We keep hearing the same thing from our dealers. Stove fitters, safe movers and boiler installers can't find two strong people for every job any more. They want a battery stair-climbing load carrier that one person walks with, and that takes the whole weight the whole time. It has to carry 300 kg, say a safe 600 mm each way. Boilers up to 1.2 m tall go on it too, and they mustn't come back over the operator. At the end of the job it should raise the load to a bench or van floor 800 mm up. I see about 200 a year, sold and serviced by dealers with hand tools and catalogue spares. It's a premium product, so it has to work properly before it has to be cheap.

The stairs are straight house and office flights, from 170 mm rise on 290 going to 190 on 260, some of them bare wood that mustn't be marked. Ten steps a minute loaded is fine, and ten floors on a charge. It must get over the top step and turn on the landing without anyone lifting. Keep it under 700 mm wide with the safe on, under 1,100 mm long standing level, and under 180 kg with whatever the load stands on. If the operator lets go, it stops and holds. The handle takes a 300 N pull. Expect damp outside steps and a life in vans.

Stay with 24 V and 600 W for the climbing drive, since the dealers' chargers and spares suit that. We're a steel fabrication shop: there's no money for moulds or casting patterns at this volume, and we stock plate in 2, 3, 6, 8 and 10 mm only.

# The design

**What keeps it on the stairs**

The operator must carry nothing, so balance comes first. A two-wheeled truck with stepping legs is lighter, but someone has to balance it. With the load's centre 600 mm up and 10 degrees off plumb, that is 2,943 N × sin 10° × 0.6 m = 307 N m, or about 300 N at a handle one metre up. I choose two tracks that lie across the step noses.

A track is safe only if the plumb line through the whole mass always falls between two noses. With nose spacing p and a flat run L, the line must meet the belts between p and L − p from the front idler. The steep stair has p = 322 mm and the long one 336 mm. My run is 694 mm, which leaves windows of 50 mm and 22 mm. A 900 mm run would widen the second to 228 mm, but the machine, 947 mm long from fork tips to rear belts, would grow to 1,153 mm and break the 1,100 limit. I accepted the narrow window and let the machine steer its own balance. A flight with noses more than 347 mm apart can't be climbed. One degree of error can carry the line out, so the run must grow to 800 mm, which leaves 128 mm; tilt and turning wheels then need new sums.

The load rides downhill of the mast and the operator walks uphill of it. On the steep flight a deck fixed parallel to the belts would drop the load's plumb line 87 mm downhill of the front idler. Levelling it isn't enough either: the load's line then meets the belts only 86 mm behind that idler. So deck and mast hinge at the knee of the chassis through 60 degrees, and the controller leans the mast until the line is mid-run. I estimate 56 degrees for the rated load at 190/260. An inclinometer and potentiometers in the actuators give the angles.

**Tilt**

Closed and level, the load's centre is 390 mm ahead of the hinge: 2,943 N × 0.39 m = 1,148 N m, and about 1,280 with table, forks and deck. A 15 kN actuator has its shortest lever there, 95 mm, so it gives 1,420 N m rated and twice that briefly. The margin is about a tenth, and if the chassis tips up 10 degrees with the deck still closed, the drive works in its peak range. At 60 degrees the lever is 242 mm. The price of so strong a screw is speed: 7 mm/s, or about half a minute to lean fully.

**Climbing**

Carrier, table and load weigh 155 + 300 = 455 kg, or 4.46 kN. On the steep stair 2.63 kN pulls downhill, and belt friction on the slide rails adds about 0.5 kN. On a pitch radius of 33.4 mm that makes 105 N m. The 600 W motor gives 2.1 N m at 2,700 rpm; through a 135:1 worm and spur gearbox, at an efficiency of 0.45, that is about 128 N m. It turns the belts' pulleys at 20 rpm, which is 70 mm/s. A worm can creep, so a 4 N m spring-applied brake sits on the motor.

A motor for each track would steer the machine, but it adds nearly 8 kg and scrubs wooden treads. One 30 mm cross shaft drives both belts. They are bought T10 belts with a cleated, non-marking back, running on HDPE rails whose 4 mm lips guide them. A short rear run swept up at 45 degrees meets the next step.

The legs are 80 × 30 × 3 mm tube. With noses at 200 and 522 mm they bend by about 260 N m each at the knee plate, roughly 45 MPa.

**The top step, and turning**

At the top nose the machine would drop onto the landing. Two 60 mm wheels on a swing frame reach down up to 135 mm below the belts, meet the landing first and let the chassis down. On a level floor the same wheels come down near the laden centre of mass, and the machine turns on them. Lifting everything at the 173 mm arm takes 772 N m; the crank's lever is 67 mm there, so the second actuator, of the same type as the first, pulls 11.5 kN. Each wheel is rated for 250 kg.

**Lift**

A scissor lift under the deck would need the space that the tilt actuator and turning wheels use. I put a carriage with two forks on the mast, running on two 30 mm chromed bars. Load and table put about 1,100 N m on bushes 115 mm apart, so each end bears 9.6 kN. At a friction of 0.1 that adds 1.9 kN to some 3.35 kN of weight, 5.3 kN in all against the drive's 6 kN. A Tr24×5 screw with a backup nut does it at 15 mm/s through 24 and 64 teeth of module 1.5, with a brake on the motor. At the top of the 750 mm travel each bar sees about 180 MPa, and the mast's 25 × 50 × 2 mm posts about 160 MPa at the root. The forks should droop a little over a degree, which the tilt can take out. The lift is freed only with the chassis level, the wheels stowed and the mast within 5 degrees of plumb.

A galvanised table with a portal and strap sits on the forks, for smaller loads: there are 572 mm between the portal's posts and 363 mm under its rail. The 600 mm safe and tall boilers don't fit there. They stand on the bare forks, 34 mm lower, once the strap is off and four set screws have freed the table. A backrest pulls up 400 mm by hand, to 1,360 mm above the lowered forks. It stays on the mast, so it guards less once the load is raised. A raised boiler must be strapped to the carriage's posts, which reach 874 mm above the forks.

**Making 200 a year**

Frames are laser-cut plate and sawn tube, mostly S355, welded in jigs. Bores that must line up are reamed or bored after welding, which asks for open access along each axis. Left and right knee plates are one piece with lead-ins on both faces. Covers are folded 2 mm aluminium. Rollers and shafts are turned, and pulleys are cut from toothed bar. The console and gear guard are sintered nylon, which needs no mould. Bearings are sealed 6002 and 6005, with one 51202 under the lift screw, which any dealer can buy.

**Power and cables**

Two 12 V, 20 Ah batteries stand on a shelf behind the mast and come out to the rear. A 60 A fuse, master switch and contactor feed one driver for each motor. Key, stop button and hold-to-run button lie in series before the contactor and both brakes. Cables to the chassis hang in loops behind the hinge and end in keyed plugs, so the mast lifts off wired.

**Assembly**

The welded chassis takes rails, idlers, gearbox, shaft and belts, then the swing frame, cross bar and actuators. The mast is built aside and hung in, and its hinge pins are screwed on from outside. The snub rollers close over those pins, so they come next, then rear covers and shields, and after that the belts are tensioned. To change a belt, that side's covers, shield and snub roller come off again.

**Check against the brief**

- 300 kg, operator carrying nothing: met by calculation at 190/260 while nobody pulls at the handle, but the 600 mm safe needs the table taken off first. Missed at 170/290: the line has only 11 mm either way, which one degree of error can use up. The longer run gives 64, once tilt and turning wheels are worked out for it, and this flight is to be tested first.
- Tall boilers: the backrest is high enough for 1.2 m; strap and backrest are to be tested.
- 800 mm lift: met, table top at 931 mm and bare forks at 897 mm. Lowered, they stand at 181 and 147 mm, so loads can't be scooped off the floor. Loading by one person is therefore missed: it needs a ramp and winch, whose slope, pull and fixing are still to be worked out. So is moving the load from the raised forks to the bench.
- Ten steps a minute: met, 12.5 on the long stair.
- Ten floors: a 3 m floor takes up to 85 s at about 30 A, 0.7 Ah, so ten take 7 Ah, and two half-minute tilts a floor at 18 A another 3. At 30 A such batteries give little more than half their 20 Ah, so this isn't shown: the way down must be added, and larger ones fitted if they fall short. To be tested.
- Top step and turning: forces met for a centred load, missed for one off centre. Each wheel then carries 228 of its 250 kg, so a 300 kg safe more than 17 mm off centre overloads one. Wider wheels for 350 kg, which allow 85 mm even if the carrier grows to 180 kg, must replace them. The swing frame is still to be worked out for their width, as its right arms also hold the actuator's eye. Handling is to be tested. The mast leans back to balance on the wheels, so the handle sweeps a wide circle. That takes more room than the carrier's 947 mm length; how much must be worked out, and how small are your customers' landings?
- Width: met, about 590 mm, or 600 with the safe. Length: met, 947 mm, or 1,053 with an 800 mm run. A run sized for the handle's pull as well takes about 1,100, so whether it fits is still to be worked out.
- Mass: met at an estimated 155 kg with table, which leaves 25 kg for what the open points add; to be weighed.
- Stop and hold: met for the drive, as the slope asks under 1 N m of the 4 N m brake; the belts' grip on wet step edges is to be tested. Getting a dead machine off the stairs is missed: the brakes have no hand release, so it stays where it is. The track brake needs one that springs shut, and its motor and the tilt actuator a drive each for a cordless drill, led out behind the mast because the swing frame blocks the one and the load hangs over the other: once the chassis is level at the foot of the flight, a load still leant back by 56 degrees can tip onto the operator. Holding is missed on the turning wheels, which have no brake of their own, so on a sloping floor the carrier can roll away. They need spring-applied brakes that the hold-to-run button frees, still to be worked out and then tested.
- 300 N on the handle: met for strength, with under 60 MPa at the tube's screw holes. An empty carrier might tip back under such a pull; to be tested. Most of the longer run must go behind the mast to prevent it; how much, the weighing must show. On the steep flight the pull also shifts the laden plumb line by 300 N × 1.08 m / 4,463 N = 73 mm, or 90 along the belts, where 25 is allowed now and 78 with an 800 mm run. That is missed: the run must be sized for the pull too.
- 24 V and 600 W: met, as the steep flight takes 105 N m × 2.09 rad/s / 0.45 = 488 W.
- Marking and damp: non-marking belts, sealed bearings and a gasketed box; to be tested. For life in vans the screws have thread-locker, but lashing points must be added and the carrier shaken.
- Dealer service: met for hand tools and bearings; missed for the belts, which are a special width and no catalogue spare. A cleated back is made to order anyway: may each dealer stock a pair? The lift screw has specially machined ends, so it would have to be stocked too.
- No moulds or patterns, stocked plate only: met, as the nylon parts are sintered and all cut plate is 2, 3, 6, 8 or 10 mm; the 5 mm idler plates are milled from bar.
- Price: not costed.

**Open points**

Not yet in the model that follows, and needed before release:
- longer run
- stronger, braked turning wheels
- hand release, and drill drive for tracks and tilt
- loading ramp and winch, and a way to move the load onto the bench
- lashing points

design.py (build123d, millimetres) builds the pieces and their assembly, and ends with product, the parts list, where each made piece names the folder of its shop programs. Its other words: bodies: what moves as one, the first standing still; joins: how the copies of a body hold; joints: a tree, each at 0 in the pose drawn; stops: copies that meet at the end of a range; loops: pins that close a linkage; couples: gears, screws, belts and cables; cables: drawn only; order: each copy with the way it comes from, and how far; show: about six seconds of the product at work; carries: the load of its use; yearly: how many are made in a year; spec: the ratings, loads, sizes and flows of such a product; drives: what moves each axis; tools: tool points with their payload; unit: two parts of one bought reducer or screw. Part 1 of 4:

FILE: design.py
"""Tracked stair-climbing load carrier with levelling deck, lifting forks and turning wheels."""

import math
from collections import namedtuple
from functools import cache

from build123d import *


SIDES = (-1, 1)  # left, right
THIN, SHEET, PLATE, STOUT, SLAB = 2, 3, 6, 8, 10  # the five thicknesses that the laser cuts
CLEARANCE = {3: 3.4, 4: 4.5, 5: 5.5, 6: 6.6, 8: 9, 10: 11}
PITCH = {3: 0.5, 4: 0.7, 5: 0.8, 6: 1, 8: 1.25, 10: 1.5, 12: 1}  # M12 is the sensors' fine thread
LEAD_IN = 0.5
RUNNING = 0.04  # comes off every pin that runs in a bush or an eye
BEARING_FIT = 0.02  # comes off every bearing's seat, N7, except those of the drive shaft's two
WELDED_PLAY = 0.5  # at each side of a welded frame that turns in another
RIVET_NUT_D, RIVET_NUT_L, RIVET_NUT_NECK = 9, 12, 5  # M6, as set


def polar(radius, angle, centre=(0, 0)):
    return centre[0] + radius * math.cos(math.radians(angle)), centre[1] + radius * math.sin(math.radians(angle))


RISE, SLOPE, STAIR_W, STAIR_X = 150, 30, 1080, 125
GOING = RISE / math.tan(math.radians(SLOPE))
TREAD_D, TREAD_T, LANDING_D = 310, 35, 800
NOSE_Y = 85  # the second nose, behind the front idler

# Tracks. The chassis' origin is the front idler's axis, y runs along the belt, z stands square on it.
TRACK_X = 215
BEAM_W, BEAM_H, BEAM_WALL = 80, 30, 3
MAIN_RUN, REAR_RUN, REAR_ANGLE = 694, 227, 45
BEAM_START, KNEE_ROOM = 38, 40
MAIN_BEAM_END, REAR_BEAM_END = MAIN_RUN - KNEE_ROOM, REAR_RUN - KNEE_ROOM
BELT_W, BELT_T, CLEATS, CLEAT_GROOVE, BELT_SQUEEZE = 68, 9, 50, 3, 2  # thick from the teeth's tips to the cleats
RAIL_W, RAIL_T, RAIL_START, RAIL_OVER, RAIL_SLANT = 86, 15, 40, 6, 30
RAIL_WEAR = 1.5  # the screws' heads lie this far under the running face
BELT_ROOM, BELT_LIP = BELT_W + 2, 4  # the rails' lips and the idlers' flanges guide the belt all along its loaded run
NUT_STRIP_W = 18
IDLER_R, IDLER_FLANGE_T = BEAM_H / 2 + RAIL_T, 3
IDLER_FLANGE_R, ROLLER_L = IDLER_R + BELT_LIP, BELT_ROOM + 2 * IDLER_FLANGE_T
SNUB, SNUB_R, SNUB_HUB_R, SNUB_W = (688, 87), 38, 19, BELT_W + 1
ROLLER_BORE_R, AXLE_R, AXLE_THREAD, AXLE_PILOT_D = 13, 9.5, 20, 14.9
SMALL_BEARING, LARGE_BEARING, THRUST_BEARING = (15, 32, 9), (25, 47, 12), (15, 32, 12)  # 6002, 6005, 51202
SPACER_R, SPACER_T = 10, (BEAM_W - ROLLER_L) / 2
# The belt wraps half of the pulley at the rear tip: 10 teeth of 340 N each, against 1900 N rated and 2900 N at the peak.
PULLEY_TEETH, BELT_PITCH, PULLEY_R, PULLEY_ROOT_R, PULLEY_GAP = 21, 10, 32.5, 29.9, (6, 3.6)  # T10
PULLEY_HUB_R, PULLEY_RECESS_R, PULLEY_RECESS, PULLEY_FLANGE_R = 15.5, 21, 22, 35.5
FLANGE_SCREWS = [polar(27.3, a) for a in (0, 120, 240)]
KNEE = (MAIN_RUN, 0)


def knee(along, up):
    """A point (y, z) of the chassis, from the knee along the rear beam's middle and up from it."""
    return polar(up, REAR_ANGLE + 90, polar(along, REAR_ANGLE, KNEE))


SHAFT = knee(REAR_RUN, 0)
NIP_R, NIP_REACH = IDLER_R - 2, 31  # tongues between the rails keep fingers from the knee's idler
KNEE_X = TRACK_X - BEAM_W / 2 - PLATE  # inner face of a knee plate
IDLER_PLATE_W, IDLER_PLATE_T, IDLER_PLATE_Y = 26, 5, (-16, 90)
IDLER_SLOT_Y, IDLER_SLOT_W, IDLER_SCREWS_Y = (-7, 3), 8.5, (52, 78)
JACK_Y, JACK_Z, JACK_LUG_H = (22, 32), 11, 17
MAIN_RAIL_SCREWS_Y, REAR_RAIL_SCREWS_Y = (100, 220, 340, 460, 580), (100, 165)
COVER_SCREWS_Y, COVER_TAB_Y, SHIELD_SCREW_Y = (172, 590), 380, 627
REAR_COVER_SCREW_Y, REAR_SHIELD_SCREW_Y = 108, 158
COVER_W = BEAM_W + 2 * THIN
COVER_TIP, COVER_END, COVER_LIP, COVER_SKIRT = (-10, 48), (612, 76), (-27, 42), 22
REAR_COVER_TOP = ((616, 78), (672, 138), (803, 212), (862, 219))

# Track drive
SHAFT_R, SHAFT_THREAD = 15, 22
SHAFT_SHOULDER, SHAFT_END = KNEE_X + PLATE - LARGE_BEARING[2], 227.5
SHAFT_FLOAT = 0.75  # the outer rings slide in their seats, this far from each lip, so the frame's width can't clamp the bearings
BIG_KEY, SMALL_KEY = (8, 7, 40, 4), (5, 5, 18, 3)  # DIN 6885: width, height, length, depth in the shaft
PULLEY_KEY_X, GEARBOX_X, GEARBOX_ANGLE = 201, -100, 215
HOUSING_R, HOUSING_T, HOUSING_LIP_R = 33, 10, 21.5
HOUSING_SCREWS = [polar(28.3, a) for a in (45, 135, 225, 315)]
STUB_L, STUB_COLLAR_R, STUB_COLLAR_T = 16.5, 15, 4
GEARBOX_FEET = [(16, 62), (16, 86)]  # up from the motor's axis, along it
GEARBOX_R, GEARBOX_L, TRACK_MOTOR_L, BRAKE_L, TRACK_RATIO = 34, 95, 140, 28, 135
MOTOR_SCREWS = [(a * 35, b * 35) for a in SIDES for b in SIDES]
BRAKE_SCREWS = [polar(32, a) for a in (90, 210, 330)]

# Actuators and their seats
ACTUATOR_KN, ACTUATOR_SPEED = (15, 30), 7  # rated, and briefly at twice the current; mm/s
ACTUATOR_SHUT, ACTUATOR_STROKE, ACTUATOR_R, ACTUATOR_MOTOR_X = 410, 225, 38, -74
EYE_R, FORK_GAP, PIN_D, PIN_HEAD_R, PIN_HEAD_T, PIN_TAIL = 14, 34, 16, 11, 3, 4.5
CLIP_D, CLIP_T = 12, 1.3  # DIN 6799
CROSS_MEMBER_AT, CROSS_MEMBER_W = (502, 15), 60
TILT_X, TILT_BASE, TILT_EYE = -35, (420, 18), (-650, -2)
WHEELS_X, WHEELS_BASE = 116, (105, 30)
CROSS_BAR_Y, CROSS_BAR_Z, CROSS_BAR_X = (42, 88), 18, 172
CROSS_BAR_SCREWS_Y = (105, 150, 195)  # far apart, as the wheels' actuator pulls above them
CROSS_BAR_TOP = CROSS_BAR_Z + SLAB
STOP_BLOCK_W, STOP_BLOCK_L, STOP_PAD_T = 20, 30, 3
SENSOR_SCREWS, SENSOR_FLANGE_T, SENSOR_H = [(s * 36, 54) for s in SIDES], 4, 42
CABLE_CLIP, CABLE_CLIP_REACH, CABLE_CLIP_T = (-102, 67), 9, 0.8
# The swing frame is stowed forward, so its wheels come down near the laden centre of mass, to turn on, and then
# swing on to 135 under the belts, to carry the chassis over the top nose and let it down on the landing
SWING, SWING_WHEEL, SWING_CRANK, CRANK_ANGLE, SWING_RANGE = (608, 2), (-173, -6), 70, 78, 55
SWING_TUBE_D, SWING_TUBE_WALL, SWING_HUB_R, SWING_WHEEL_D = 36, 8, 25, 60
BUSH_D, BUSH_FLANGE_D, BUSH_FLANGE_T, BUSH_L = 22, 28, 3, 13  # ISO 2795
SWING_TUBE_X = KNEE_X - BUSH_FLANGE_T - WELDED_PLAY

# Tilt frame. Its origin is the hinge, z runs up the mast, -y along the deck.
HINGE, TILT, TILT_RANGE = (655, 80), 33, 60
HINGE_D, HINGE_FLANGE_R, HINGE_FLANGE_T, HINGE_FLAT, HINGE_PIN_L = 25, 24, 4, 13.5, 18
HINGE_BUSH_D, HINGE_BUSH_L, HINGE_COLLAR_D, HINGE_COLLAR_T = 28, 10, 35, 1.5  # ISO 3547
HINGE_SCREW_R, HINGE_SCREW_ANGLES = 18.5, (90, 180, 270)  # from the flange's flat, which faces the snub roller
HINGE_CLOCK = math.degrees(math.atan2(SNUB[1] - HINGE[1], SNUB[0] - HINGE[0]))
FRAME_X = KNEE_X - HINGE_COLLAR_T - WELDED_PLAY
DECK_FRONT, DECK_BACK, DECK_Z, CHEEK_Z = -686, -112, 22, -30
APRON_BACK = DECK_FRONT + STOUT
FOOT_Z, HEAD_Z = 26, 916  # top of the foot plate, underside of the head plate
RIB_X, CLEVIS_SCREW_X = 88, 33
POST_W, POST_D, POST_WALL, POST_Y = 25, 50, 2, -30
POST_X, POST_BACK = FRAME_X - POST_W / 2, POST_Y + POST_D / 2
GUIDE_D, GUIDE_X, GUIDE_Y = 30, 119, -35
GUIDE_GROUND, GUIDE_SPIGOT_D, GUIDE_TAPER = 0.07, 24, (1, 3)  # ground so far under size, it is f7 with its chrome
STAY_D, STAY_X, STAY_Y = 25, 128, 28
HEAD_BEAM_X, HEAD_BEAM_BACK = 207, 45
HEAD_SCREWS = [(s * x, 8) for s in SIDES for x in (60, 155)]
CHANNEL_Z, CHANNEL_X, CHANNEL_D = (782, 845), 195, 18
TYPE_PLATE_AT, TYPE_PLATE_SCREW_X = (-77, 812), 17
HANDLE_D, HANDLE_WALL, HANDLE_X, HANDLE_Y, HANDLE_R, HANDLE_SCREWS_Y = 25, 2, 192, 215, 60, (8, 32)
HANDLE_PLUG_R, HANDLE_PLUG_L = HANDLE_D / 2 - HANDLE_WALL - 0.15, 46  # the screws clamp through it
BACKREST_D, BACKREST_Z, BACKREST_TRAVEL, CREST_SCREWS_Z = 20, (430, 986), 400, (938, 964)
STOP_PIN_D, STOP_PIN_L = 4, 26  # ISO 8752
STOP_PIN_Y, STOP_PIN_Z = -14, BACKREST_Z[0] + BACKREST_TRAVEL + STOP_PIN_D / 2
CLAMP_Z, CLAMP_BOSS_D, CLAMP_BOSS_L = 880, 16, 20
SPARE_WHEEL, SPARE_WHEEL_D, SPARE_AXLE_L = (52, 405), 180, 50  # stowed on the mast
# In use the transport wheels' axles are screwed into the knee idlers' axles, and their tyres stand 51 under the belts

# Lift drive
SCREW_Y, SCREW_D, SCREW_LEAD = -40, 24, 5
MODULE, WHEEL_TEETH, PINION_TEETH, GEAR_W, GEAR_Z, BACKLASH, GEAR_HUB_R = 1.5, 64, 24, 20, -6, 0.12, 10
LIFT_MOTOR_ANGLE, LIFT_RATIO, LIFT_MOTOR_R, LIFT_MOTOR_L, LIFT_BRAKE_L = 16, 6, 31.5, 186, 24
LIFT_MOTOR = polar(MODULE * (WHEEL_TEETH + PINION_TEETH) / 2, LIFT_MOTOR_ANGLE, (0, SCREW_Y))
LIFT_MOTOR_SCREWS = [polar(26, a) for a in (45, 135, 225, 315)]
PEDESTAL_R, PEDESTAL_H, PEDESTAL_WEB, PEDESTAL_BORE_R = 25, 23, 16, 13
PEDESTAL_SCREWS = NUT_SCREWS = [polar(20.5, a) for a in (45, 135, 225, 315)]
GUARD_SCREWS, GUARD_H, GUARD_WALL = [(-60, -40), (34, -90), (70, -56)], 32, 2.5
SCREW_FLOAT = 0.2  # the gear's washer seats on the lead screw's end, so that the bearings aren't clamped
LOWER_SWITCH, LOWER_SWITCH_GAP = (-82, -72), 2

# Carriage, in the tilt frame's coordinates when it is down
FORK_X, FORK_FRONT, FORK_HOLES_Y = 216, -700, (-582, -426, -270, -114)
CARRIAGE_FRONT, CARRIAGE_X, CARRIAGE_TOP = -87, 201, 904
TUBE_W, TUBE_D, TUBE_WALL = 25, 40, 2
CARRIAGE_INNER = CARRIAGE_X - TUBE_W
HEEL_H = 90
BACK_PLATE_X, BACK_PLATE_TOP = 254, 357
COLUMN_W, COLUMN_D = 60, 65
SLEEVE_D, SLEEVE_WALL, SLEEVE_L, SLIDE_BUSH_D, SLIDE_BUSH_L = 42, 5, 140, 34, 25
YOKE_Z = (BEAM_H, FOOT_Z + SLEEVE_L - SLAB)
LIFT = HEAD_Z - FOOT_Z - SLEEVE_L
YOKE_BACK = (POST_BACK - 3, POST_BACK - 11)  # only the lower yoke and its flag come into the upper switch's range
FLAG = (30, 16)
UPPER_SWITCH_Z = YOKE_Z[0] + SLAB + FLAG[1] + LIFT - 4
STRAP_Z, TOP_EYE_Z, EYE_ROD, EYE_H, EYE_OUT, EYE_BEND = 400, 862, 8, 50, 16, 12
EXTENSION, EXTENSION_WALL, EXTENSION_L, EXTENSION_OUT = (70, 20), 1.5, 500, 8

# Table with portal
TABLE_X, TABLE_Y, TABLE_RIM = 286, (-536, CARRIAGE_FRONT - 8), 15
TABLE_SPACER, TABLE_SPACER_WALL, TABLE_SPACERS_Y = 30, 1.5, (-500, -377, -254, -131)
TABLE_PLAY, TABLE_SCREW_L = 1.5, 10  # set screws in the lugs take up the play, with their cones in the forks' holes
TABLE_LUG_X, TABLE_LUGS_Y = FORK_X - BEAM_W / 2 - TABLE_PLAY, FORK_HOLES_Y[1:3]
PORTAL_Y, PORTAL_TOP, PORTAL_SLOT_Y, PORTAL_SLOT, PORTAL_RAIL = (-359, -249), 457, -316, 44, (40, 30)

# Batteries and controls
SHELF_Z, SHELF_BACK, CARRIER_TOP, CARRIER_HOLE_Z = 278, 214, 467, 375
CARRIER_BACK = POST_BACK + SHEET
BATTERY, BATTERY_X, BATTERY_Y, TERMINAL = (77, 181, 167), 39, 116.5, (24, 76)  # poles, fuses and clamp lie behind the control box
BATTERY_TOP = SHELF_Z + BATTERY[2]
CLAMP_BAR_Y, CLAMP_BOLT_X, CLAMP_ROD_L = 124, 85, 190
BOX_X, BOX_Z, BOX_BACK, BOX_R, BOX_TAB = 95, (464, 618), 102, 4, 36
BOX_SCREWS = [(s * 67, z) for s in SIDES for z in (438, 454)]
BOX_PILLARS, PILLAR_L = [(s * 84, z) for s in SIDES for z in (476, 606)], 50
BOX_GLANDS, MASTER_SWITCH = [(-30, 88), (5, 88)], (70, 565)
CHARGE_SOCKET, GASKET_W, GASKET_T = (80, 503), 6, 3
CASE_SCREWS = [(s * 106, y) for s in SIDES for y in (70, 190)]
DRIVERS_X, DRIVER_Z, DRIVER_SCREW, DRIVER_H, BUS_Z = (-57, -8, 28, 64), 545, 44, 32, (-22, 4)
DUCT_Y, DUCT_X = 15, {"track": -46, "tilt": DRIVERS_X[1], "signal": 10, "wheel": DRIVERS_X[2], "lift": DRIVERS_X[3]}
PLUS_GROMMET, MINUS_GROMMET = (-63, 72), (DRIVERS_X[3], 39)
BOARD, BOARD_AT, BOARD_STANDOFF = (120, 70, 1.6), (26, 552), 8
BOARD_SCREWS = [(a * (BOARD[0] / 2 - 4.5), b * (BOARD[1] / 2 - 4.5)) for a in (-1, 0, 1) for b in SIDES]
BOARD_PLUGS = {"console": (43, 22), "upper": (21, 22), "track": (6, 22), "tilt": (-12.5, 22), "wheel": (-32, 22), "lift": (-49, 22),
               "supply": (51, -22), "coil": (40, -22), "level": (27, -22), "lower": (13, -22), "step": (0, -22), "brake": (-13, -22), "hold": (-31, -22)}
CONTACTOR_AT, CONTACTOR_FEET = (-30, 493), [(s * 28, 16) for s in SIDES]
INCLINOMETER_AT, INCLINOMETER_FEET = (26, 504), [(s * 16, 0) for s in SIDES]
CONSOLE, CONSOLE_Y, CONSOLE_WALL, CONSOLE_GLAND = (130, 104, 60), 100, 3, (-20, 72)
CONSOLE_SCREWS = [(a * 57, b * 44) for a in SIDES for b in SIDES]
CONSOLE_FLOOR_SCREWS = [(s * 35, 30) for s in SIDES]
PANEL_HOLES = {"Stop button": (-34, -20), "Key switch": (-36, 24), "Joystick": (2, 16), "Enable button": (2, -24)}
ROCKERS = [(42, y) for y in (-22, 0, 22)]
TERMINAL_BLOCK, BLOCK_X, BLOCK_SCREW = (14, 64, 26), 21, 39

# The rated load is a cube of 600 against the back plate; a smaller or flatter load is also strapped against the plate.
# On a flight the controller leans the mast until the plumb line meets the belts in the middle of the main run. It takes
# the slope from inclinometer and hinge angle, the load's weight and moment from the currents of lift and tilt drives, and
# refuses a flight for which the tilt doesn't suffice. It never leans the mast more than 30 degrees back from plumb.
# It frees the lift only with the chassis level, the wheels stowed and the mast within 5 degrees of plumb, and keeps them so
# until the carriage is back on its lower switch; meanwhile the tracks only creep.
#   rise/going                  150/260  170/290  180/270  190/260  195/232
#   plumb line must lie within  300-394  336-358  324-370  322-372  303-391
#   tilt, rated load              45       46       52       56       60
#   tilt, unladen                  0        1       10       17       27
PAYLOAD, LOAD_CENTRE = 300, 300  # kg; before the back plate and above the table

X, Y, Z = Vector(1, 0, 0), Vector(0, 1, 0), Vector(0, 0, 1)
ABOVE = (Align.CENTER, Align.CENTER, Align.MIN)


# ---------------------------------------------------------------- sketches and holes

def outline(*corners, r=0):
    """A face through corners (x, y), rounded by r, or (x, y, radius)."""
    ends = []
    for i, corner in enumerate(corners):
        here, radius = Vector(corner[:2]), corner[2] if len(corner) > 2 else r
        back, on = ((Vector(corners[k % len(corners)][:2]) - here).normalized() for k in (i - 1, i + 1))
        half = math.acos(max(-1, back.dot(on))) / 2
        reach, inset = radius / math.tan(half), radius / math.sin(half) - radius
        ends.append((here + back * reach, here + (back + on).normalized() * inset, here + on * reach) if reach > 1e-6 else (here,))
    edges = []
    for last, this in zip(ends[-1:] + ends, ends):
        if (last[-1] - this[0]).length > 1e-6:
            edges.append(Edge.make_line(last[-1], this[0]))
        if len(this) == 3:
            edges.append(Edge.make_three_point_arc(*this))
    face = Face(Wire(edges))
    return face if face.normal_at().Z > 0 else -face


def mirrored(*half):
    """The corners of an outline that is symmetric about x = 0, from those of its right half."""
    return [*half, *((-c[0], *c[1:]) for c in reversed(half))]


def folded(points, t, r=None):
    """The section of folded sheet: one face runs through the points, the metal lies to their left."""
    r, points = r or t, [Vector(p) for p in points]
    ways = [(b - a).normalized() for a, b in zip(points, points[1:])]
    near, far = [], []
    for p, a, b in zip(points, ways[:1] + ways, ways + ways[-1:]):
        q, turn = p + Z.cross(a + b) * (t / (1 + a.dot(b))), a.cross(b).Z
        radii = (0, 0) if abs(turn) < 1e-9 else (r + t, r) if turn > 0 else (r, r + t)
        near.append((p.X, p.Y, radii[0]))
        far.append((q.X, q.Y, radii[1]))
    return outline(*near, *reversed(far))


def tube_radius(wall):
    return 1.5 * wall


def box_tube(w, h, wall):
    with BuildSketch() as section:
        RectangleRounded(w, h, tube_radius(wall))
        RectangleRounded(w - 2 * wall, h - 2 * wall, tube_radius(wall) - wall, mode=Mode.SUBTRACT)
    return section.sketch


def around(circles):
    """The face inside a band that runs counter-clockwise round (centre, radius); a negative radius bends it back."""
    spans = []
    for (a, ra), (b, rb) in zip(circles, circles[1:] + circles[:1]):
        way = math.degrees(math.atan2(b[1] - a[1], b[0] - a[0]) - math.asin((rb - ra) / math.dist(a, b)))
        spans.append((way, polar(ra, way - 90, a), polar(rb, way - 90, b)))
    edges = []
    for (centre, radius), last, this in zip(circles, spans[-1:] + spans, spans):
        wrap = (this[0] - last[0]) % 360 if radius > 0 else -((last[0] - this[0]) % 360)
        edges.append(Edge.make_three_point_arc(last[2], polar(radius, last[0] + wrap / 2 - 90, centre), this[1]))
        edges.append(Edge.make_line(this[1], this[2]))
    return Face(Wire(edges))


def toothed(module, teeth, tip, root, backlash):
    """Involute teeth of 20 degrees, the first on +x."""
    alpha = math.radians(20)
    base, involute = module * teeth / 2 * math.cos(alpha), lambda a: math.tan(a) - a
    thick = math.pi / 2 - backlash / module
    half = lambda r: math.degrees(thick / teeth + involute(alpha) - involute(math.acos(min(base / r, 1))))
    radii, edges = (root, (root + tip) / 2, tip), []
    for k in range(teeth):
        mid, step = 360 * k / teeth, 360 / teeth
        edges += [Edge.make_three_point_arc(*(polar(r, mid - half(r)) for r in radii)),
                  Edge.make_three_point_arc(*(polar(tip, mid + s * half(tip)) for s in (-1, 0, 1))),
                  Edge.make_three_point_arc(*(polar(r, mid + half(r)) for r in reversed(radii))),
                  Edge.make_three_point_arc(*(polar(root, mid + a) for a in (half(root), step / 2, step - half(root))))]
    return Face(Wire(edges))


def turned(*profile):
    """The half section (r, z) of a turned piece."""
    return Plane.XZ * outline(*profile)


def keyway_top(d, key):
    return d / 2 + key[1] - key[3] + 0.3


def keyed_bore(d, key):
    with BuildSketch() as section:
        Circle(d / 2)
        Rectangle(keyway_top(d, key), key[0], align=(Align.MIN, Align.CENTER))
    return section.sketch


def block(x, y, z, mode=Mode.ADD):
    """A box between two values on each axis."""
    with Locations((sum(x) / 2, sum(y) / 2, sum(z) / 2)):
        return Box(abs(x[1] - x[0]), abs(y[1] - y[0]), abs(z[1] - z[0]), mode=mode)


def peg(d, at, along, length, mode=Mode.ADD):
    with Locations(Plane(at, z_dir=along)):
        return Cylinder(d / 2, length, align=ABOVE, mode=mode)


def both(v):
    return -v, v


Drilling = namedtuple("Drilling", "kind d at along depth")
SUNK_HEAD = 2.24  # ISO 10642
REAMER_LEAD = 0.5


def holes(kind, d, points, along, depth):
    """kind: "drill", "ream", "tap" (through), "blind" (tapped depth deep), "rivet" (for a countersunk rivet nut),
    "sunk" (for a countersunk screw of size d) or "deep" (the same, with the head under the face)."""
    return [Drilling(kind, d, Vector(p), Vector(along), depth) for p in points]


def from_top(kind, d, points, t):
    return holes(kind, d, [(*p, t) for p in points], -Z, t)


def core_depth(d, depth):
    return depth + 3 * PITCH[d]


def mouth(kind, d):
    """The diameter of a hole's countersink, if it has one."""
    return {"sunk": SUNK_HEAD * d, "deep": SUNK_HEAD * d + 2 * RAIL_WEAR, "ream": d + 2 * LEAD_IN, "rivet": d + 2 * LEAD_IN}.get(kind)


def drill(drillings):
    for kind, d, at, along, depth in drillings:
        peg(CLEARANCE[d] if kind in ("sunk", "deep") else d, at, along, depth, Mode.SUBTRACT)
        with Locations(Plane(at, z_dir=along)):
            if mouth(kind, d):
                Cone(mouth(kind, d) / 2, d / 2, (mouth(kind, d) - d) / 2, align=ABOVE, mode=Mode.SUBTRACT)
            if kind in ("blind", "ream"):
                core, deep = ((d - PITCH[d]) / 2, core_depth(d, depth)) if kind == "blind" else (d / 2 - 0.15, depth + REAMER_LEAD)
                Cylinder(core, deep, align=ABOVE, mode=Mode.SUBTRACT)
                with Locations((0, 0, deep)):
                    Cone(core, 0, core / math.tan(math.radians(59)), align=ABOVE, mode=Mode.SUBTRACT)


def cut_circles(d, points):
    with Locations(*points):
        Circle(d / 2, mode=Mode.SUBTRACT)


def shifted(points, by):
    return [(p[0] + by[0], p[1] + by[1]) for p in points]


# ---------------------------------------------------------------- chassis

def in_both_walls(kind, d, places, x=BEAM_W / 2, wall=BEAM_WALL):
    return [h for s in SIDES for h in holes(kind, d, [(s * x, y, 0) for y in places], -s * X, wall)]


def beam_holes(side_screws, rail_screws):
    return in_both_walls("rivet", RIVET_NUT_D, side_screws) + holes("rivet", RIVET_NUT_D, [(0, y, -BEAM_H / 2) for y in rail_screws], Z, BEAM_WALL)


MAIN_BEAM_HOLES = beam_holes((*COVER_SCREWS_Y, COVER_TAB_Y, SHIELD_SCREW_Y), MAIN_RAIL_SCREWS_Y)
MAIN_BEAM_HOLES += holes("drill", PIN_D + 1, [(BEAM_W / 2, *SWING)], -X, BEAM_W)  # the swing shaft passes
REAR_BEAM_HOLES = beam_holes((REAR_COVER_SCREW_Y, REAR_SHIELD_SCREW_Y), REAR_RAIL_SCREWS_Y)
REAR_BEAM_THREADS = in_both_walls("tap", 6, IDLER_SCREWS_Y)
MAIN_BEAM_THREADS = REAR_BEAM_THREADS + in_both_walls("tap", 8, CROSS_BAR_SCREWS_Y)
NUT_STRIP_THREADS = from_top("tap", 6, [(0, y) for y in IDLER_SCREWS_Y], PLATE)
LONG_STRIP_THREADS = NUT_STRIP_THREADS + from_top("tap", 8, [(0, y) for y in CROSS_BAR_SCREWS_Y], PLATE)


def nut_strip(threads):
    with BuildPart() as part:
        extrude(outline(*mirrored((NUT_STRIP_W / 2, BEAM_START), (NUT_STRIP_W / 2, threads[-1].at.Y + 11, 4))), PLATE)
        drill(threads)
    return part.part


def make_nut_strip():
    return nut_strip(NUT_STRIP_THREADS)


def make_long_nut_strip():
    return nut_strip(LONG_STRIP_THREADS)


def beam(end, drillings):
    with BuildPart() as part:
        extrude(Plane.XZ.offset(-BEAM_START) * box_tube(BEAM_W, BEAM_H, BEAM_WALL), end - BEAM_START, dir=Y)
        drill(drillings)
    return part.part


def make_main_beam():
    return beam(MAIN_BEAM_END, MAIN_BEAM_HOLES + MAIN_BEAM_THREADS)


def make_rear_beam():
    return beam(REAR_BEAM_END, REAR_BEAM_HOLES + REAR_BEAM_THREADS)


CROSS_MEMBER_HOLES = holes("drill", 5, [(0, 0, -BEAM_H / 2)], Z, BEAM_WALL)  # vent


def make_cross_member():
    with BuildPart() as part:
        extrude(Plane.YZ * box_tube(CROSS_MEMBER_W, BEAM_H, BEAM_WALL), KNEE_X, both=True)
        drill(CROSS_MEMBER_HOLES)
    return part.part


def reamed_twice(d, points):
    """A hole in a knee plate, with a lead-in at each face, as left and right plates are one piece."""
    return [*from_top("ream", d, points, PLATE), *holes("ream", d, points, Z, 1)]


# All of these are bored in line through the welded chassis.
KNEE_PLATE_SEAT = reamed_twice(LARGE_BEARING[1], [SHAFT])
KNEE_PLATE_HOLES = [*reamed_twice(HINGE_D, [HINGE]), *reamed_twice(SMALL_BEARING[0], [KNEE, SNUB]), *from_top("ream", PIN_D, [SWING], PLATE),
                    *from_top("tap", 4, [*shifted(HOUSING_SCREWS, SHAFT), *(polar(HINGE_SCREW_R, HINGE_CLOCK + a, HINGE) for a in HINGE_SCREW_ANGLES)], PLATE),
                    *holes("sunk", 8, [polar(up, GEARBOX_ANGLE - 90, polar(along, GEARBOX_ANGLE, SHAFT)) for up, along in GEARBOX_FEET], Z, PLATE)]


def nip_tongue(up):
    """The corners of the tongue beside the knee's idler, from and to an edge that lies up from the beams' middle."""
    front, bend = MAIN_RUN - NIP_REACH, MAIN_RUN + NIP_R * math.tan(math.radians(REAR_ANGLE / 2))
    return (front, up, 2), (front, -NIP_R, 3), (bend, -NIP_R, NIP_R), (*knee(NIP_REACH, -NIP_R), 3), (*knee(NIP_REACH, up), 2)


def make_knee_plate():
    low, front, r = -BEAM_H / 2 + 4, CROSS_MEMBER_AT[0] - CROSS_MEMBER_W / 2 - 10, IDLER_FLANGE_R
    tip = [(*knee(REAR_RUN - r, low), 2), (*knee(REAR_RUN - r, -r), 20), (*knee(REAR_RUN + r, -r), r), (*knee(REAR_RUN + r, r), r)]
    with BuildPart() as part:
        with BuildSketch():
            add(outline((front, low), *nip_tongue(low), *tip, (*knee(REAR_RUN - 30, r), 30), (*knee(135, 48), 30), (*knee(68, 84), 20), (HINGE[0], HINGE[1] + HINGE_D - 2, 0),
                        (634, 90, 0), (600, 52, 30), (515, 52, 30), (front, 36), r=4))
            with Locations(HINGE):
                Circle(HINGE_D)
        extrude(amount=PLATE)
        drill(KNEE_PLATE_HOLES + KNEE_PLATE_SEAT)
    return part.part


LUG_HOLES = from_top("ream", PIN_D, [(0, 0)], PLATE)


def lug(*corners):
    """A plate round a pin at the origin."""
    with BuildPart() as part:
        extrude(outline(*corners), PLATE)
        drill(LUG_HOLES)
    return part.part


def make_tilt_lug():
    """Its jaws are welded to three faces of the cross member."""
    face, (bottom, top) = CROSS_MEMBER_AT[0] - CROSS_MEMBER_W / 2 - TILT_BASE[0], (CROSS_MEMBER_AT[1] + z - TILT_BASE[1] for z in both(BEAM_H / 2))
    jaw = face + 42
    return lug((-18, 18, 17), (-18, -18, 17), (20, bottom - 7, 20), (jaw, bottom - 7), (jaw, bottom), (face, bottom), (face, top), (jaw, top), (jaw, top + 6))


def make_bar_lug():
    edge, top = CROSS_BAR_Y[1] - WHEELS_BASE[0], CROSS_BAR_TOP - WHEELS_BASE[1]
    return lug((17, 17, 16), (-18, 17, 20), (edge - 40, top + 4), (edge - 40, top), (edge, top), (edge, -17), (17, -17, 16))


def make_clevis_lug():
    face = APRON_BACK + SLAB - TILT_EYE[0]
    return lug((face, -17), (17, -17, 16), (17, 17, 16), (face, 17))


def rail_holes(screws):
    return holes("deep", 6, [(0, y, -IDLER_R) for y in screws], Z, RAIL_T)


def rail(end, screws):
    slant = (RAIL_T + BELT_LIP) * math.tan(math.radians(RAIL_SLANT))
    with BuildPart() as part:
        side = outline((RAIL_START + slant, -IDLER_FLANGE_R), (end - slant, -IDLER_FLANGE_R), (end, -BEAM_H / 2), (RAIL_START, -BEAM_H / 2))
        extrude(Plane.YZ * side, RAIL_W / 2, both=True)
        block(both(BELT_ROOM / 2), (RAIL_START, end), (-IDLER_FLANGE_R, -IDLER_R), Mode.SUBTRACT)
        drill(rail_holes(screws))
    return part.part


def make_main_rail():
    return rail(MAIN_BEAM_END + RAIL_OVER, MAIN_RAIL_SCREWS_Y)


def make_rear_rail():
    return rail(REAR_BEAM_END + RAIL_OVER, REAR_RAIL_SCREWS_Y)


IDLER_PLATE_HOLES = from_top("sunk", 6, [(0, y) for y in IDLER_SCREWS_Y], IDLER_PLATE_T)
JACK_HOLES = holes("tap", 6, [(0, JACK_Y[1], JACK_Z)], -Y, JACK_Y[1] - JACK_Y[0])
IDLER_PLATE_CORNERS = mirrored((IDLER_PLATE_W / 2, IDLER_PLATE_Y[0], 12), (IDLER_PLATE_W / 2, IDLER_PLATE_Y[1], 4))


def make_idler_plate():
    with BuildPart() as part:
        with BuildSketch():
            add(outline(*IDLER_PLATE_CORNERS))
            with Locations((0, sum(IDLER_SLOT_Y) / 2)):
                SlotCenterToCenter(IDLER_SLOT_Y[1] - IDLER_SLOT_Y[0], IDLER_SLOT_W, rotation=90, mode=Mode.SUBTRACT)
        extrude(amount=IDLER_PLATE_T)
        block(both(IDLER_PLATE_W / 2), JACK_Y, (0, JACK_LUG_H))
        drill(IDLER_PLATE_HOLES + JACK_HOLES)
    return part.part


def seat_profile(radius, face, floor, inner):
    """A bearing's seat from its mouth to its shoulder, as (r, z)."""
    radius -= BEARING_FIT / 2
    return [(radius + LEAD_IN, face), (radius, face + math.copysign(LEAD_IN, floor - face)), (radius, floor), (inner, floor)]


def flipped(profile):
    return [(r, -z) for r, z in reversed(profile)]


ROLLER_SEAT = seat_profile(SMALL_BEARING[1] / 2, ROLLER_L / 2, ROLLER_L / 2 - SMALL_BEARING[2], ROLLER_BORE_R)
IDLER_RIM, SNUB_RIM = ([(r - LEAD_IN, ROLLER_L / 2), (r, ROLLER_L / 2 - LEAD_IN)] for r in (IDLER_FLANGE_R, SNUB_HUB_R))
SNUB_RIM += [(SNUB_HUB_R, SNUB_W / 2), (SNUB_R, SNUB_W / 2)]


def roller(half):
    """half: the outside from the face toward the middle, as (r, z)."""
    with BuildPart() as part:
        revolve(turned(*reversed(half), *ROLLER_SEAT, *flipped(ROLLER_SEAT), *reversed(flipped(half))), Axis.Z)
    return part.part


def make_idler():
    inner = ROLLER_L / 2 - IDLER_FLANGE_T
    return roller([*IDLER_RIM, (IDLER_FLANGE_R, inner), (IDLER_R, inner)])


def make_snub_roller():
    return roller(SNUB_RIM)


def journal(radius, end, shoulder, outer):
    """A shaft's end from its face to its shoulder, as (r, z)."""
    return [(radius - LEAD_IN, end), (radius, end + math.copysign(LEAD_IN, shoulder - end)), (radius, shoulder), (outer, shoulder)]


AXLE_END = journal(SMALL_BEARING[0] / 2, BEAM_W / 2, ROLLER_L / 2 - SMALL_BEARING[2], AXLE_R)
KNEE_AXLE_X = BEAM_W / 2 + THIN + SHEET - 0.2  # its pilots lie in the knee plate and in the shield, just short of their faces
KNEE_AXLE_END = [*journal(AXLE_PILOT_D / 2, KNEE_AXLE_X, BEAM_W / 2, 0)[:-1], (SMALL_BEARING[0] / 2, ROLLER_L / 2), *AXLE_END[2:]]
DRIVE_SHAFT_END = journal(LARGE_BEARING[0] / 2, SHAFT_END, SHAFT_SHOULDER, SHAFT_R)
KEYWAYS = [(LARGE_BEARING[0] / 2, -PULLEY_KEY_X), (SHAFT_R, GEARBOX_X), (LARGE_BEARING[0] / 2, PULLEY_KEY_X)]  # radius there, z


def end_holes(d, start, end, depth):
    return [*holes("blind", d, [(0, 0, start)], Z, depth), *holes("blind", d, [(0, 0, end)], -Z, depth)]


def make_roller_axle():
    with BuildPart() as part:
        revolve(turned((0, BEAM_W / 2), *AXLE_END, *flipped(AXLE_END), (0, -BEAM_W / 2)), Axis.Z)
        drill(end_holes(8, *both(BEAM_W / 2), AXLE_THREAD))
    return part.part


def make_knee_axle():
    with BuildPart() as part:
        revolve(turned((0, KNEE_AXLE_X), *KNEE_AXLE_END, *flipped(KNEE_AXLE_END), (0, -KNEE_AXLE_X)), Axis.Z)
        drill(end_holes(10, *both(KNEE_AXLE_X), AXLE_THREAD))
    return part.part


STUB_OUTSIDE = [*journal((LARGE_BEARING[0] - RUNNING) / 2, STUB_L, STUB_COLLAR_T, STUB_COLLAR_R), (STUB_COLLAR_R, 0)]
STUB_HOLES = from_top("tap", 8, [(0, 0)], STUB_L)


def make_stub_axle():
    """Slides in the pulley's outboard bearing. Its jack screw sets it against the belt's pull."""
    with BuildPart() as part:
        revolve(turned((0, STUB_L), *STUB_OUTSIDE, (0, 0)), Axis.Z)
        drill(STUB_HOLES)
    return part.part


def ring(bore, d, height):
    with BuildPart() as part:
        Cylinder(d / 2, height, align=ABOVE)
        Cylinder(bore / 2, height, align=ABOVE, mode=Mode.SUBTRACT)
    return part.part


SPACER_BORE = SMALL_BEARING[0] + 0.2


def make_spacer_ring():
    return ring(SPACER_BORE, 2 * SPACER_R, SPACER_T)


def make_drive_shaft():
    with BuildPart() as part:
        revolve(turned((0, SHAFT_END), *DRIVE_SHAFT_END, *flipped(DRIVE_SHAFT_END), (0, -SHAFT_END)), Axis.Z)
        for radius, z in KEYWAYS:
            with BuildSketch(Plane((radius - BIG_KEY[3], 0, z), x_dir=Z, z_dir=X)):
                SlotOverall(BIG_KEY[2], BIG_KEY[0])
            extrude(amount=BIG_KEY[1], mode=Mode.SUBTRACT)
        drill(end_holes(8, *both(SHAFT_END), SHAFT_THREAD))
    return part.part


HOUSING_SEAT = seat_profile(LARGE_BEARING[1] / 2 + BEARING_FIT, 0, PLATE - LARGE_BEARING[2] - SHAFT_FLOAT, HOUSING_LIP_R)  # H7
HOUSING_HOLES = holes("drill", CLEARANCE[4], [(*p, -HOUSING_T) for p in HOUSING_SCREWS], Z, HOUSING_T)


def make_bearing_housing():
    """The bearing lies half in the knee plate and half in the housing, which it pilots."""
    with BuildPart() as part:
        revolve(turned((HOUSING_R, 0), (HOUSING_R, -HOUSING_T), (HOUSING_LIP_R, -HOUSING_T), *reversed(HOUSING_SEAT)), Axis.Z)
        drill(HOUSING_HOLES)
    return part.part


PULLEY_HUB_L = SPACER_T + IDLER_FLANGE_T
PULLEY_L = PULLEY_HUB_L + BELT_ROOM
PULLEY_FLANKS = [(PULLEY_R, -PULLEY_GAP[0]), (PULLEY_ROOT_R, -PULLEY_GAP[1]), (PULLEY_ROOT_R, PULLEY_GAP[1]), (PULLEY_R, PULLEY_GAP[0])]
PULLEY_SECTION = [polar(r, 360 * (k + 0.5) / PULLEY_TEETH + math.degrees(width / 2 / r)) for k in range(PULLEY_TEETH) for r, width in PULLEY_FLANKS]
PULLEY_HUB = [(PULLEY_HUB_R, 0), (PULLEY_HUB_R, SPACER_T), (PULLEY_RECESS_R, SPACER_T), (PULLEY_RECESS_R, PULLEY_HUB_L)]
PULLEY_SEAT = [*seat_profile(LARGE_BEARING[1] / 2, PULLEY_L, PULLEY_L - LARGE_BEARING[2], PULLEY_RECESS_R), (PULLEY_RECESS_R, PULLEY_L - PULLEY_RECESS)]
PULLEY_HOLES = [*holes("blind", 3, [(*p, PULLEY_HUB_L) for p in FLANGE_SCREWS], Z, 9), *holes("blind", 3, [(*p, PULLEY_L) for p in FLANGE_SCREWS], -Z, 9)]
FLANGE_HOLES = from_top("sunk", 3, FLANGE_SCREWS, IDLER_FLANGE_T)


def make_drive_pulley():
    with BuildPart() as part:
        extrude(Plane.XY.offset(PULLEY_HUB_L) * outline(*PULLEY_SECTION), BELT_ROOM, dir=Z)
        revolve(turned((0, 0), *PULLEY_HUB, (0, PULLEY_HUB_L)), Axis.Z)
        revolve(turned((0, PULLEY_L), *PULLEY_SEAT, (0, PULLEY_L - PULLEY_RECESS)), Axis.Z, mode=Mode.SUBTRACT)
        extrude(keyed_bore(LARGE_BEARING[0], BIG_KEY), PULLEY_L, mode=Mode.SUBTRACT)
        drill(PULLEY_HOLES)
    return part.part


def make_pulley_flange():
    with BuildPart() as part:
        add(ring(2 * PULLEY_RECESS_R + 0.4, 2 * PULLEY_FLANGE_R, IDLER_FLANGE_T))
        drill(FLANGE_HOLES)
    return part.part


def make_shaft_washer():
    return ring(CLEARANCE[8], 2 * PULLEY_RECESS_R - 4, SHEET)


def cover_channel(start, end):
    """A cover's top from start to end, with skirts that are yet to be trimmed."""
    top, section = Vector(0, *end) - Vector(0, *start), mirrored((COVER_W / 2, -260), (COVER_W / 2, 0))
    extrude(Plane(Vector(0, *start), x_dir=X, z_dir=-top) * folded(section, THIN), top.length, dir=top)


def cover_tab(*points):
    """A tab between the skirts, through points (y, z) that run forward."""
    extrude(Plane.YZ * folded(points, THIN), COVER_W / 2 - 2 * THIN, both=True)


def toward(a, b, distance):
    return tuple(p + (q - p) * distance / math.dist(a, b) for p, q in zip(a, b))


def skirt(side, face):
    """Trims the skirt on that side to a face (y, z)."""
    with BuildSketch() as waste:
        Rectangle(3000, 3000)
        add(face, mode=Mode.SUBTRACT)
    extrude(Plane.YZ.offset(side * (COVER_W / 2 - 2 * THIN)) * waste.sketch, 2 * THIN, dir=side * X, mode=Mode.SUBTRACT)


def leg_cover(side):
    root, low = toward(COVER_TIP, COVER_END, 2), -BEAM_H / 2 + 0.5
    under = lambda y: COVER_TIP[1] - COVER_SKIRT + (y - COVER_TIP[0]) * (COVER_END[1] - COVER_TIP[1]) / (COVER_END[0] - COVER_TIP[0])
    nose = [(-14, 120), (-14, 41), (8, 34, 10)]
    with BuildPart() as part:
        cover_channel(root, COVER_END)
        skirt(side, outline(*nose, (30, 15, 10), (93, 15, 3), (93, low, 3), (COVER_END[0] + 2, low), (COVER_END[0] + 2, 120)))
        tab = [(COVER_TAB_Y - 14, under(COVER_TAB_Y - 14), 3), (COVER_TAB_Y - 14, -11, 4), (COVER_TAB_Y + 14, -11, 4), (COVER_TAB_Y + 14, under(COVER_TAB_Y + 14), 3)]
        skirt(-side, outline(*nose, (30, 20, 10), (140, 20, 10), (165, under(165), 10), *tab, (430, under(430), 4), (435, under(435) + 8), (432.2, 120)))
        cover_tab(toward(COVER_TIP, COVER_END, 10), COVER_TIP, COVER_LIP)
        drill(holes("drill", CLEARANCE[6], [(side * COVER_W / 2, y, 0) for y in COVER_SCREWS_Y], -side * X, THIN))
        drill(holes("drill", CLEARANCE[6], [(-side * COVER_W / 2, COVER_TAB_Y, 0)], side * X, THIN))
    return part.part


def make_left_leg_cover():
    return leg_cover(-1)


def make_right_leg_cover():
    return leg_cover(1)


def rear_point(y):
    """A point (y, z) of the chassis on the rear beam's middle, y from the drive shaft."""
    return knee(REAR_RUN - y, 0)


SHIELD_SCREWS = [(SHIELD_SCREW_Y, 0), rear_point(REAR_SHIELD_SCREW_Y)]


def rear_cover(side):
    foot, a, b, tip = REAR_COVER_TOP
    start, end, low = toward(a, b, 2), toward(b, a, 2), -BEAM_H / 2 + 0.5
    slope = math.degrees(math.atan2(b[1] - a[1], b[0] - a[0]))
    drop = lambda p, by: polar(by, slope - 90, p)
    sheet = outline((foot[0] - 1, low), *nip_tongue(low), knee(134, low), (*knee(134, 17), 3), (*knee(197, 17), 10), (835, 200, 10), (tip[0] - 4, tip[1] - 8), (tip[0] - 4, tip[1] - 5),
                    drop(end, 2 * THIN + 0.5), drop(start, 2 * THIN + 0.5), (foot[0] - 1, foot[1] - 6))
    with BuildPart() as part:
        cover_channel(start, end)
        skirt(side, outline(drop(start, -9), drop(start, 2 * THIN + 1), drop(end, 2 * THIN + 1), drop(end, -9)))
        skirt(-side, outline(drop(start, -9), (*drop(start, 16), 4), (*drop(end, 16), 4), drop(end, -9)))
        extrude(Plane.YZ.offset(side * BEAM_W / 2) * sheet, THIN, dir=side * X)
        cover_tab(tip, b, a, foot)
        drill(holes("drill", CLEARANCE[6], [(side * COVER_W / 2, *p) for p in (*SHIELD_SCREWS, rear_point(REAR_COVER_SCREW_Y))], -side * X, THIN))
        drill(holes("drill", SPACER_BORE + 0.8, [(side * COVER_W / 2, *p) for p in (KNEE, SNUB)], -side * X, THIN))
    return part.part


def make_left_rear_cover():
    return rear_cover(-1)


def make_right_rear_cover():
    return rear_cover(1)


def make_knee_shield():
    """Carries the outer ends of the knee's two axles."""
    with BuildPart() as part:
        with BuildSketch():
            add(outline((606, -14), (700, -14, 14), (768, 54), (762, 78), (660, 126), r=4))
            cut_circles(CLEARANCE[6], SHIELD_SCREWS)
            cut_circles(SPACER_BORE, [KNEE, SNUB])
        extrude(amount=SHEET)
    return part.part


CROSS_BAR_HOLES = [*holes("blind", 3, SENSOR_SCREWS, Z, 5), *from_top("tap", 4, [CABLE_CLIP], SLAB)]


def make_cross_bar():
    (front, back), ear = CROSS_BAR_Y, CROSS_BAR_SCREWS_Y[1]
    with BuildPart() as part:
        extrude(outline(*mirrored((CROSS_BAR_X, front), (CROSS_BAR_X, ear), (CROSS_BAR_X - 16, ear), (CROSS_BAR_X - 16, back, 12)), r=3), SLAB)
        drill(CROSS_BAR_HOLES)
    return part.part


def make_bar_end():
    front, back = CROSS_BAR_SCREWS_Y[0] - 11, CROSS_BAR_SCREWS_Y[-1] + 11
    with BuildPart() as part:
        with BuildSketch():
            add(outline((front, -13, 4), (back, -13, 4), (back, CROSS_BAR_Z, 4), (front, CROSS_BAR_Z)))
            cut_circles(CLEARANCE[8], [(y, 0) for y in CROSS_BAR_SCREWS_Y])
        extrude(amount=PLATE)
    return part.part


STOP_BLOCK_H = HINGE[1] + CHEEK_Z - CROSS_BAR_TOP - STOP_PAD_T


def make_stop_block(height=STOP_BLOCK_H):
    with BuildPart() as part:
        Box(STOP_BLOCK_W, STOP_BLOCK_L, height, align=ABOVE)
    return part.part


def bush_seats(d, end, depth):
    return [h for s in SIDES for h in holes("ream", d, [(0, 0, s * end)], -s * Z, depth)]


def tube(d, wall, length, drillings):
    with BuildPart() as part:
        Cylinder(d / 2, length)
        Cylinder(d / 2 - wall, length, mode=Mode.SUBTRACT)
        drill(drillings)
    return part.part


SWING_TUBE_HOLES = bush_seats(BUSH_D, SWING_TUBE_X, BUSH_L + 4)
SWING_PIN = polar(SWING_CRANK, CRANK_ANGLE)


def make_swing_tube():
    return tube(SWING_TUBE_D, SWING_TUBE_WALL, 2 * SWING_TUBE_X, SWING_TUBE_HOLES)


def arm_holes(*pins):
    return from_top("ream", PIN_D, pins, PLATE)


def arm(wheel, *crank):
    (y, z), hub, top = wheel, SWING_HUB_R, CROSS_MEMBER_AT[1] - BEAM_H / 2 - 2 - SWING[1]
    with BuildPart() as part:
        with BuildSketch():
            add(outline((y - EYE_R, z - EYE_R, EYE_R - 1), (y + 70, top - 26, 100), (-70, top - 28, 100), (hub, -hub, hub - 1), (hub, hub, hub), (-20, hub, 25), (-72, top, 20),
                        (y + 32, top, 10), (y + 12, z + EYE_R, 12), (y - EYE_R, z + EYE_R, EYE_R)))
            for pin in crank:
                add(around([((0, 0), hub - 1), (pin, EYE_R)]))
            cut_circles(SWING_TUBE_D + 0.3, [(0, 0)])
        extrude(amount=PLATE)
        drill(arm_holes(wheel, *crank))
    return part.part


def make_wheel_arm():
    return arm(SWING_WHEEL)


def make_crank_arm():
    return arm(SWING_WHEEL, SWING_PIN)


PIN_R = (PIN_D - RUNNING) / 2
PIN_GRIP, CLIP_GROOVE = FORK_GAP + 2 * PLATE + WELDED_PLAY, CLIP_T + 0.05
SWING_SHAFT_X = TRACK_X + BEAM_W / 2 - WELDED_PLAY  # it runs through both beams, and is shut in by the leg covers


def pin_end(grip):
    """From a clip's groove at z = grip to the pin's end, as (r, z)."""
    r = PIN_R
    return [(r, grip), (CLIP_D / 2, grip), (CLIP_D / 2, grip + CLIP_GROOVE), (r, grip + CLIP_GROOVE), (r, grip + PIN_TAIL - LEAD_IN), (r - LEAD_IN, grip + PIN_TAIL)]

def make_clevis_pin():
    with BuildPart() as part:
        head = [(0, -PIN_HEAD_T), (PIN_HEAD_R, -PIN_HEAD_T), (PIN_HEAD_R, 0), (PIN_R, 0)]
        revolve(turned(*head, *pin_end(PIN_GRIP), (0, PIN_GRIP + PIN_TAIL)), Axis.Z)
    return part.part


def make_swing_shaft():
    end = [(PIN_R, SWING_SHAFT_X - LEAD_IN), (PIN_R - LEAD_IN, SWING_SHAFT_X), (0, SWING_SHAFT_X)]
    with BuildPart() as part:
        revolve(turned(*flipped(end), *end), Axis.Z)
    return part.part


# ---------------------------------------------------------------- tilt frame

HINGE_PIN_OUTSIDE = [*journal((HINGE_D - RUNNING) / 2, HINGE_PIN_L, 0, HINGE_FLANGE_R), (HINGE_FLANGE_R, -HINGE_FLANGE_T)]
HINGE_PIN_HOLES = holes("sunk", 4, [(*polar(HINGE_SCREW_R, a), -HINGE_FLANGE_T) for a in HINGE_SCREW_ANGLES], Z, HINGE_FLANGE_T)


def make_hinge_pin():
    with BuildPart() as part:
        revolve(turned((0, HINGE_PIN_L), *HINGE_PIN_OUTSIDE, (0, -HINGE_FLANGE_T)), Axis.Z)
        block((HINGE_FLAT, HINGE_FLANGE_R), both(HINGE_FLANGE_R), (-HINGE_FLANGE_T, 0), Mode.SUBTRACT)
        drill(HINGE_PIN_HOLES)
    return part.part


CHEEK_HOLES = from_top("ream", HINGE_BUSH_D, [(0, 0)], PLATE)


def make_cheek():
    front = APRON_BACK
    with BuildPart() as part:
        extrude(outline((front, CHEEK_Z + 12), (front + 30, CHEEK_Z, 20), (-CHEEK_Z, CHEEK_Z, -CHEEK_Z), (-CHEEK_Z, 6, 10), (6, 140, 4), (POST_BACK, 140), (POST_BACK, FOOT_Z),
                        (DECK_BACK, FOOT_Z), (DECK_BACK - 8, DECK_Z), (front, DECK_Z)), PLATE)
        drill(CHEEK_HOLES)
    return part.part


def make_deck():
    with BuildPart() as part:
        block(both(FRAME_X - PLATE), (DECK_FRONT + SHEET, DECK_BACK), (0, SHEET))
    return part.part


CLEVIS_SCREWS = [(TILT_X + s * CLEVIS_SCREW_X, TILT_EYE[1]) for s in SIDES]
APRON_HOLES = from_top("sunk", 8, CLEVIS_SCREWS, STOUT)


def make_apron():
    with BuildPart() as part:
        extrude(outline(*mirrored((FRAME_X, DECK_Z - SHEET), (FRAME_X, CHEEK_Z + 10, 4), (FRAME_X - 16, CHEEK_Z - 4, 4))), STOUT)
        drill(APRON_HOLES)
    return part.part


def make_deck_rib():
    with BuildPart() as part:
        extrude(outline((0, 0), (0, -45), (30, -45, 20), (140, -10, 4), (140, 0)), PLATE)
    return part.part


def make_deck_cover():
    with BuildPart() as part:
        section = folded([(DECK_BACK - 8, DECK_Z + THIN), (DECK_FRONT - THIN, DECK_Z + THIN), (DECK_FRONT - THIN, DECK_Z - 12)], THIN)
        extrude(Plane.YZ * section, FRAME_X - 1, both=True)
    return part.part


CLEVIS_HOLES = from_top("tap", 8, [(s * CLEVIS_SCREW_X, 0) for s in SIDES], SLAB)


def make_clevis_base():
    with BuildPart() as part:
        with BuildSketch():
            RectangleRounded(2 * CLEVIS_SCREW_X + 24, 38, 4)
        extrude(amount=SLAB)
        drill(CLEVIS_HOLES)
    return part.part


GUIDES, STAYS = [(s * GUIDE_X, GUIDE_Y) for s in SIDES], [(s * STAY_X, STAY_Y) for s in SIDES]
FOOT_PLATE_HOLES = [*holes("sunk", 5, shifted(PEDESTAL_SCREWS, (0, SCREW_Y)), Z, SLAB), *holes("sunk", 5, shifted(LIFT_MOTOR_SCREWS, LIFT_MOTOR), Z, SLAB),
                    *from_top("tap", 4, GUARD_SCREWS, SLAB), *from_top("tap", 12, [LOWER_SWITCH], SLAB)]
GUIDE_SEATS = from_top("ream", GUIDE_SPIGOT_D, GUIDES, SLAB)  # reamed after welding, in the jig that also reams the carriage's sleeves
LIFT_PILOT_D = 36


def make_foot_plate():
    half = [(FRAME_X - PLATE, DECK_BACK), (FRAME_X - PLATE, POST_BACK)]
    (x, y), r = LIFT_MOTOR, LIFT_MOTOR_R + 3
    tongue = [(x + r, POST_BACK, 0), (x + r - 10, y + r, 14), (x - r, y + r, 0), (x - r, POST_BACK, 0)]
    with BuildPart() as part:
        with BuildSketch():
            add(outline(*half, *tongue, *mirrored(*half)[len(half):]))
            with Locations((0, SCREW_Y)):
                Circle(tip_radius(WHEEL_TEETH) + 2 + GUARD_WALL)
            cut_circles(2 * PEDESTAL_BORE_R, [(0, SCREW_Y)])
            cut_circles(LIFT_PILOT_D + 0.2, [LIFT_MOTOR])
        extrude(amount=SLAB)
        drill(FOOT_PLATE_HOLES + GUIDE_SEATS)
    return part.part


POST_HOLES = [*holes("drill", CLEARANCE[8], [(POST_W / 2, 0, CLAMP_Z)], -X, POST_WALL), *holes("drill", STOP_PIN_D, [(POST_W / 2, STOP_PIN_Y - POST_Y, STOP_PIN_Z)], -X, POST_W)]


def make_mast_post():
    with BuildPart() as part:
        extrude(Plane.XY.offset(FOOT_Z) * box_tube(POST_W, POST_D, POST_WALL), HEAD_Z - FOOT_Z)
        drill(POST_HOLES)
    return part.part


CLAMP_BOSS_HOLES = from_top("tap", 8, [(0, 0)], CLAMP_BOSS_L)


def make_clamp_boss():
    with BuildPart() as part:
        Cylinder(CLAMP_BOSS_D / 2, CLAMP_BOSS_L, align=ABOVE)
        drill(CLAMP_BOSS_HOLES)
    return part.part


HANDLE_SCREWS = [(s * HANDLE_X, y) for s in SIDES for y in HANDLE_SCREWS_Y]
HEAD_BEAM_HOLES = [*from_top("tap", 8, HEAD_SCREWS, SLAB), *from_top("tap", 6, HANDLE_SCREWS + CONSOLE_FLOOR_SCREWS, SLAB)]


def make_head_beam():
    with BuildPart() as part:
        with BuildSketch():
            add(outline(*mirrored((HEAD_BEAM_X, POST_BACK), (HEAD_BEAM_X, HEAD_BEAM_BACK)), r=5))
            cut_circles(CLEARANCE[8], STAYS)
        extrude(amount=SLAB)
        drill(HEAD_BEAM_HOLES)
    return part.part


HEAD_PLATE_HOLES = [*from_top("ream", BUSH_D, [(0, SCREW_Y)], PLATE), *from_top("drill", BACKREST_D + 0.2, [(s * POST_X, POST_Y) for s in SIDES], PLATE)]


def make_head_plate():
    front, slot = CARRIAGE_FRONT + TUBE_W + 3, CARRIAGE_FRONT + COLUMN_D + 3
    with BuildPart() as part:
        with BuildSketch():
            add(outline(*mirrored((COLUMN_W / 2 - 6, front), (COLUMN_W / 2 - 6, slot), (COLUMN_W / 2 + 3, slot), (COLUMN_W / 2 + 3, front), (FRAME_X + 5, front), (FRAME_X + 5, 20)), r=3))
            cut_circles(CLEARANCE[10], GUIDES)
            cut_circles(CLEARANCE[8], HEAD_SCREWS)
        extrude(amount=PLATE)
        drill(HEAD_PLATE_HOLES)
    return part.part


TYPE_PLATE_SCREWS = [(TYPE_PLATE_AT[0] + s * TYPE_PLATE_SCREW_X, TYPE_PLATE_AT[1]) for s in SIDES]
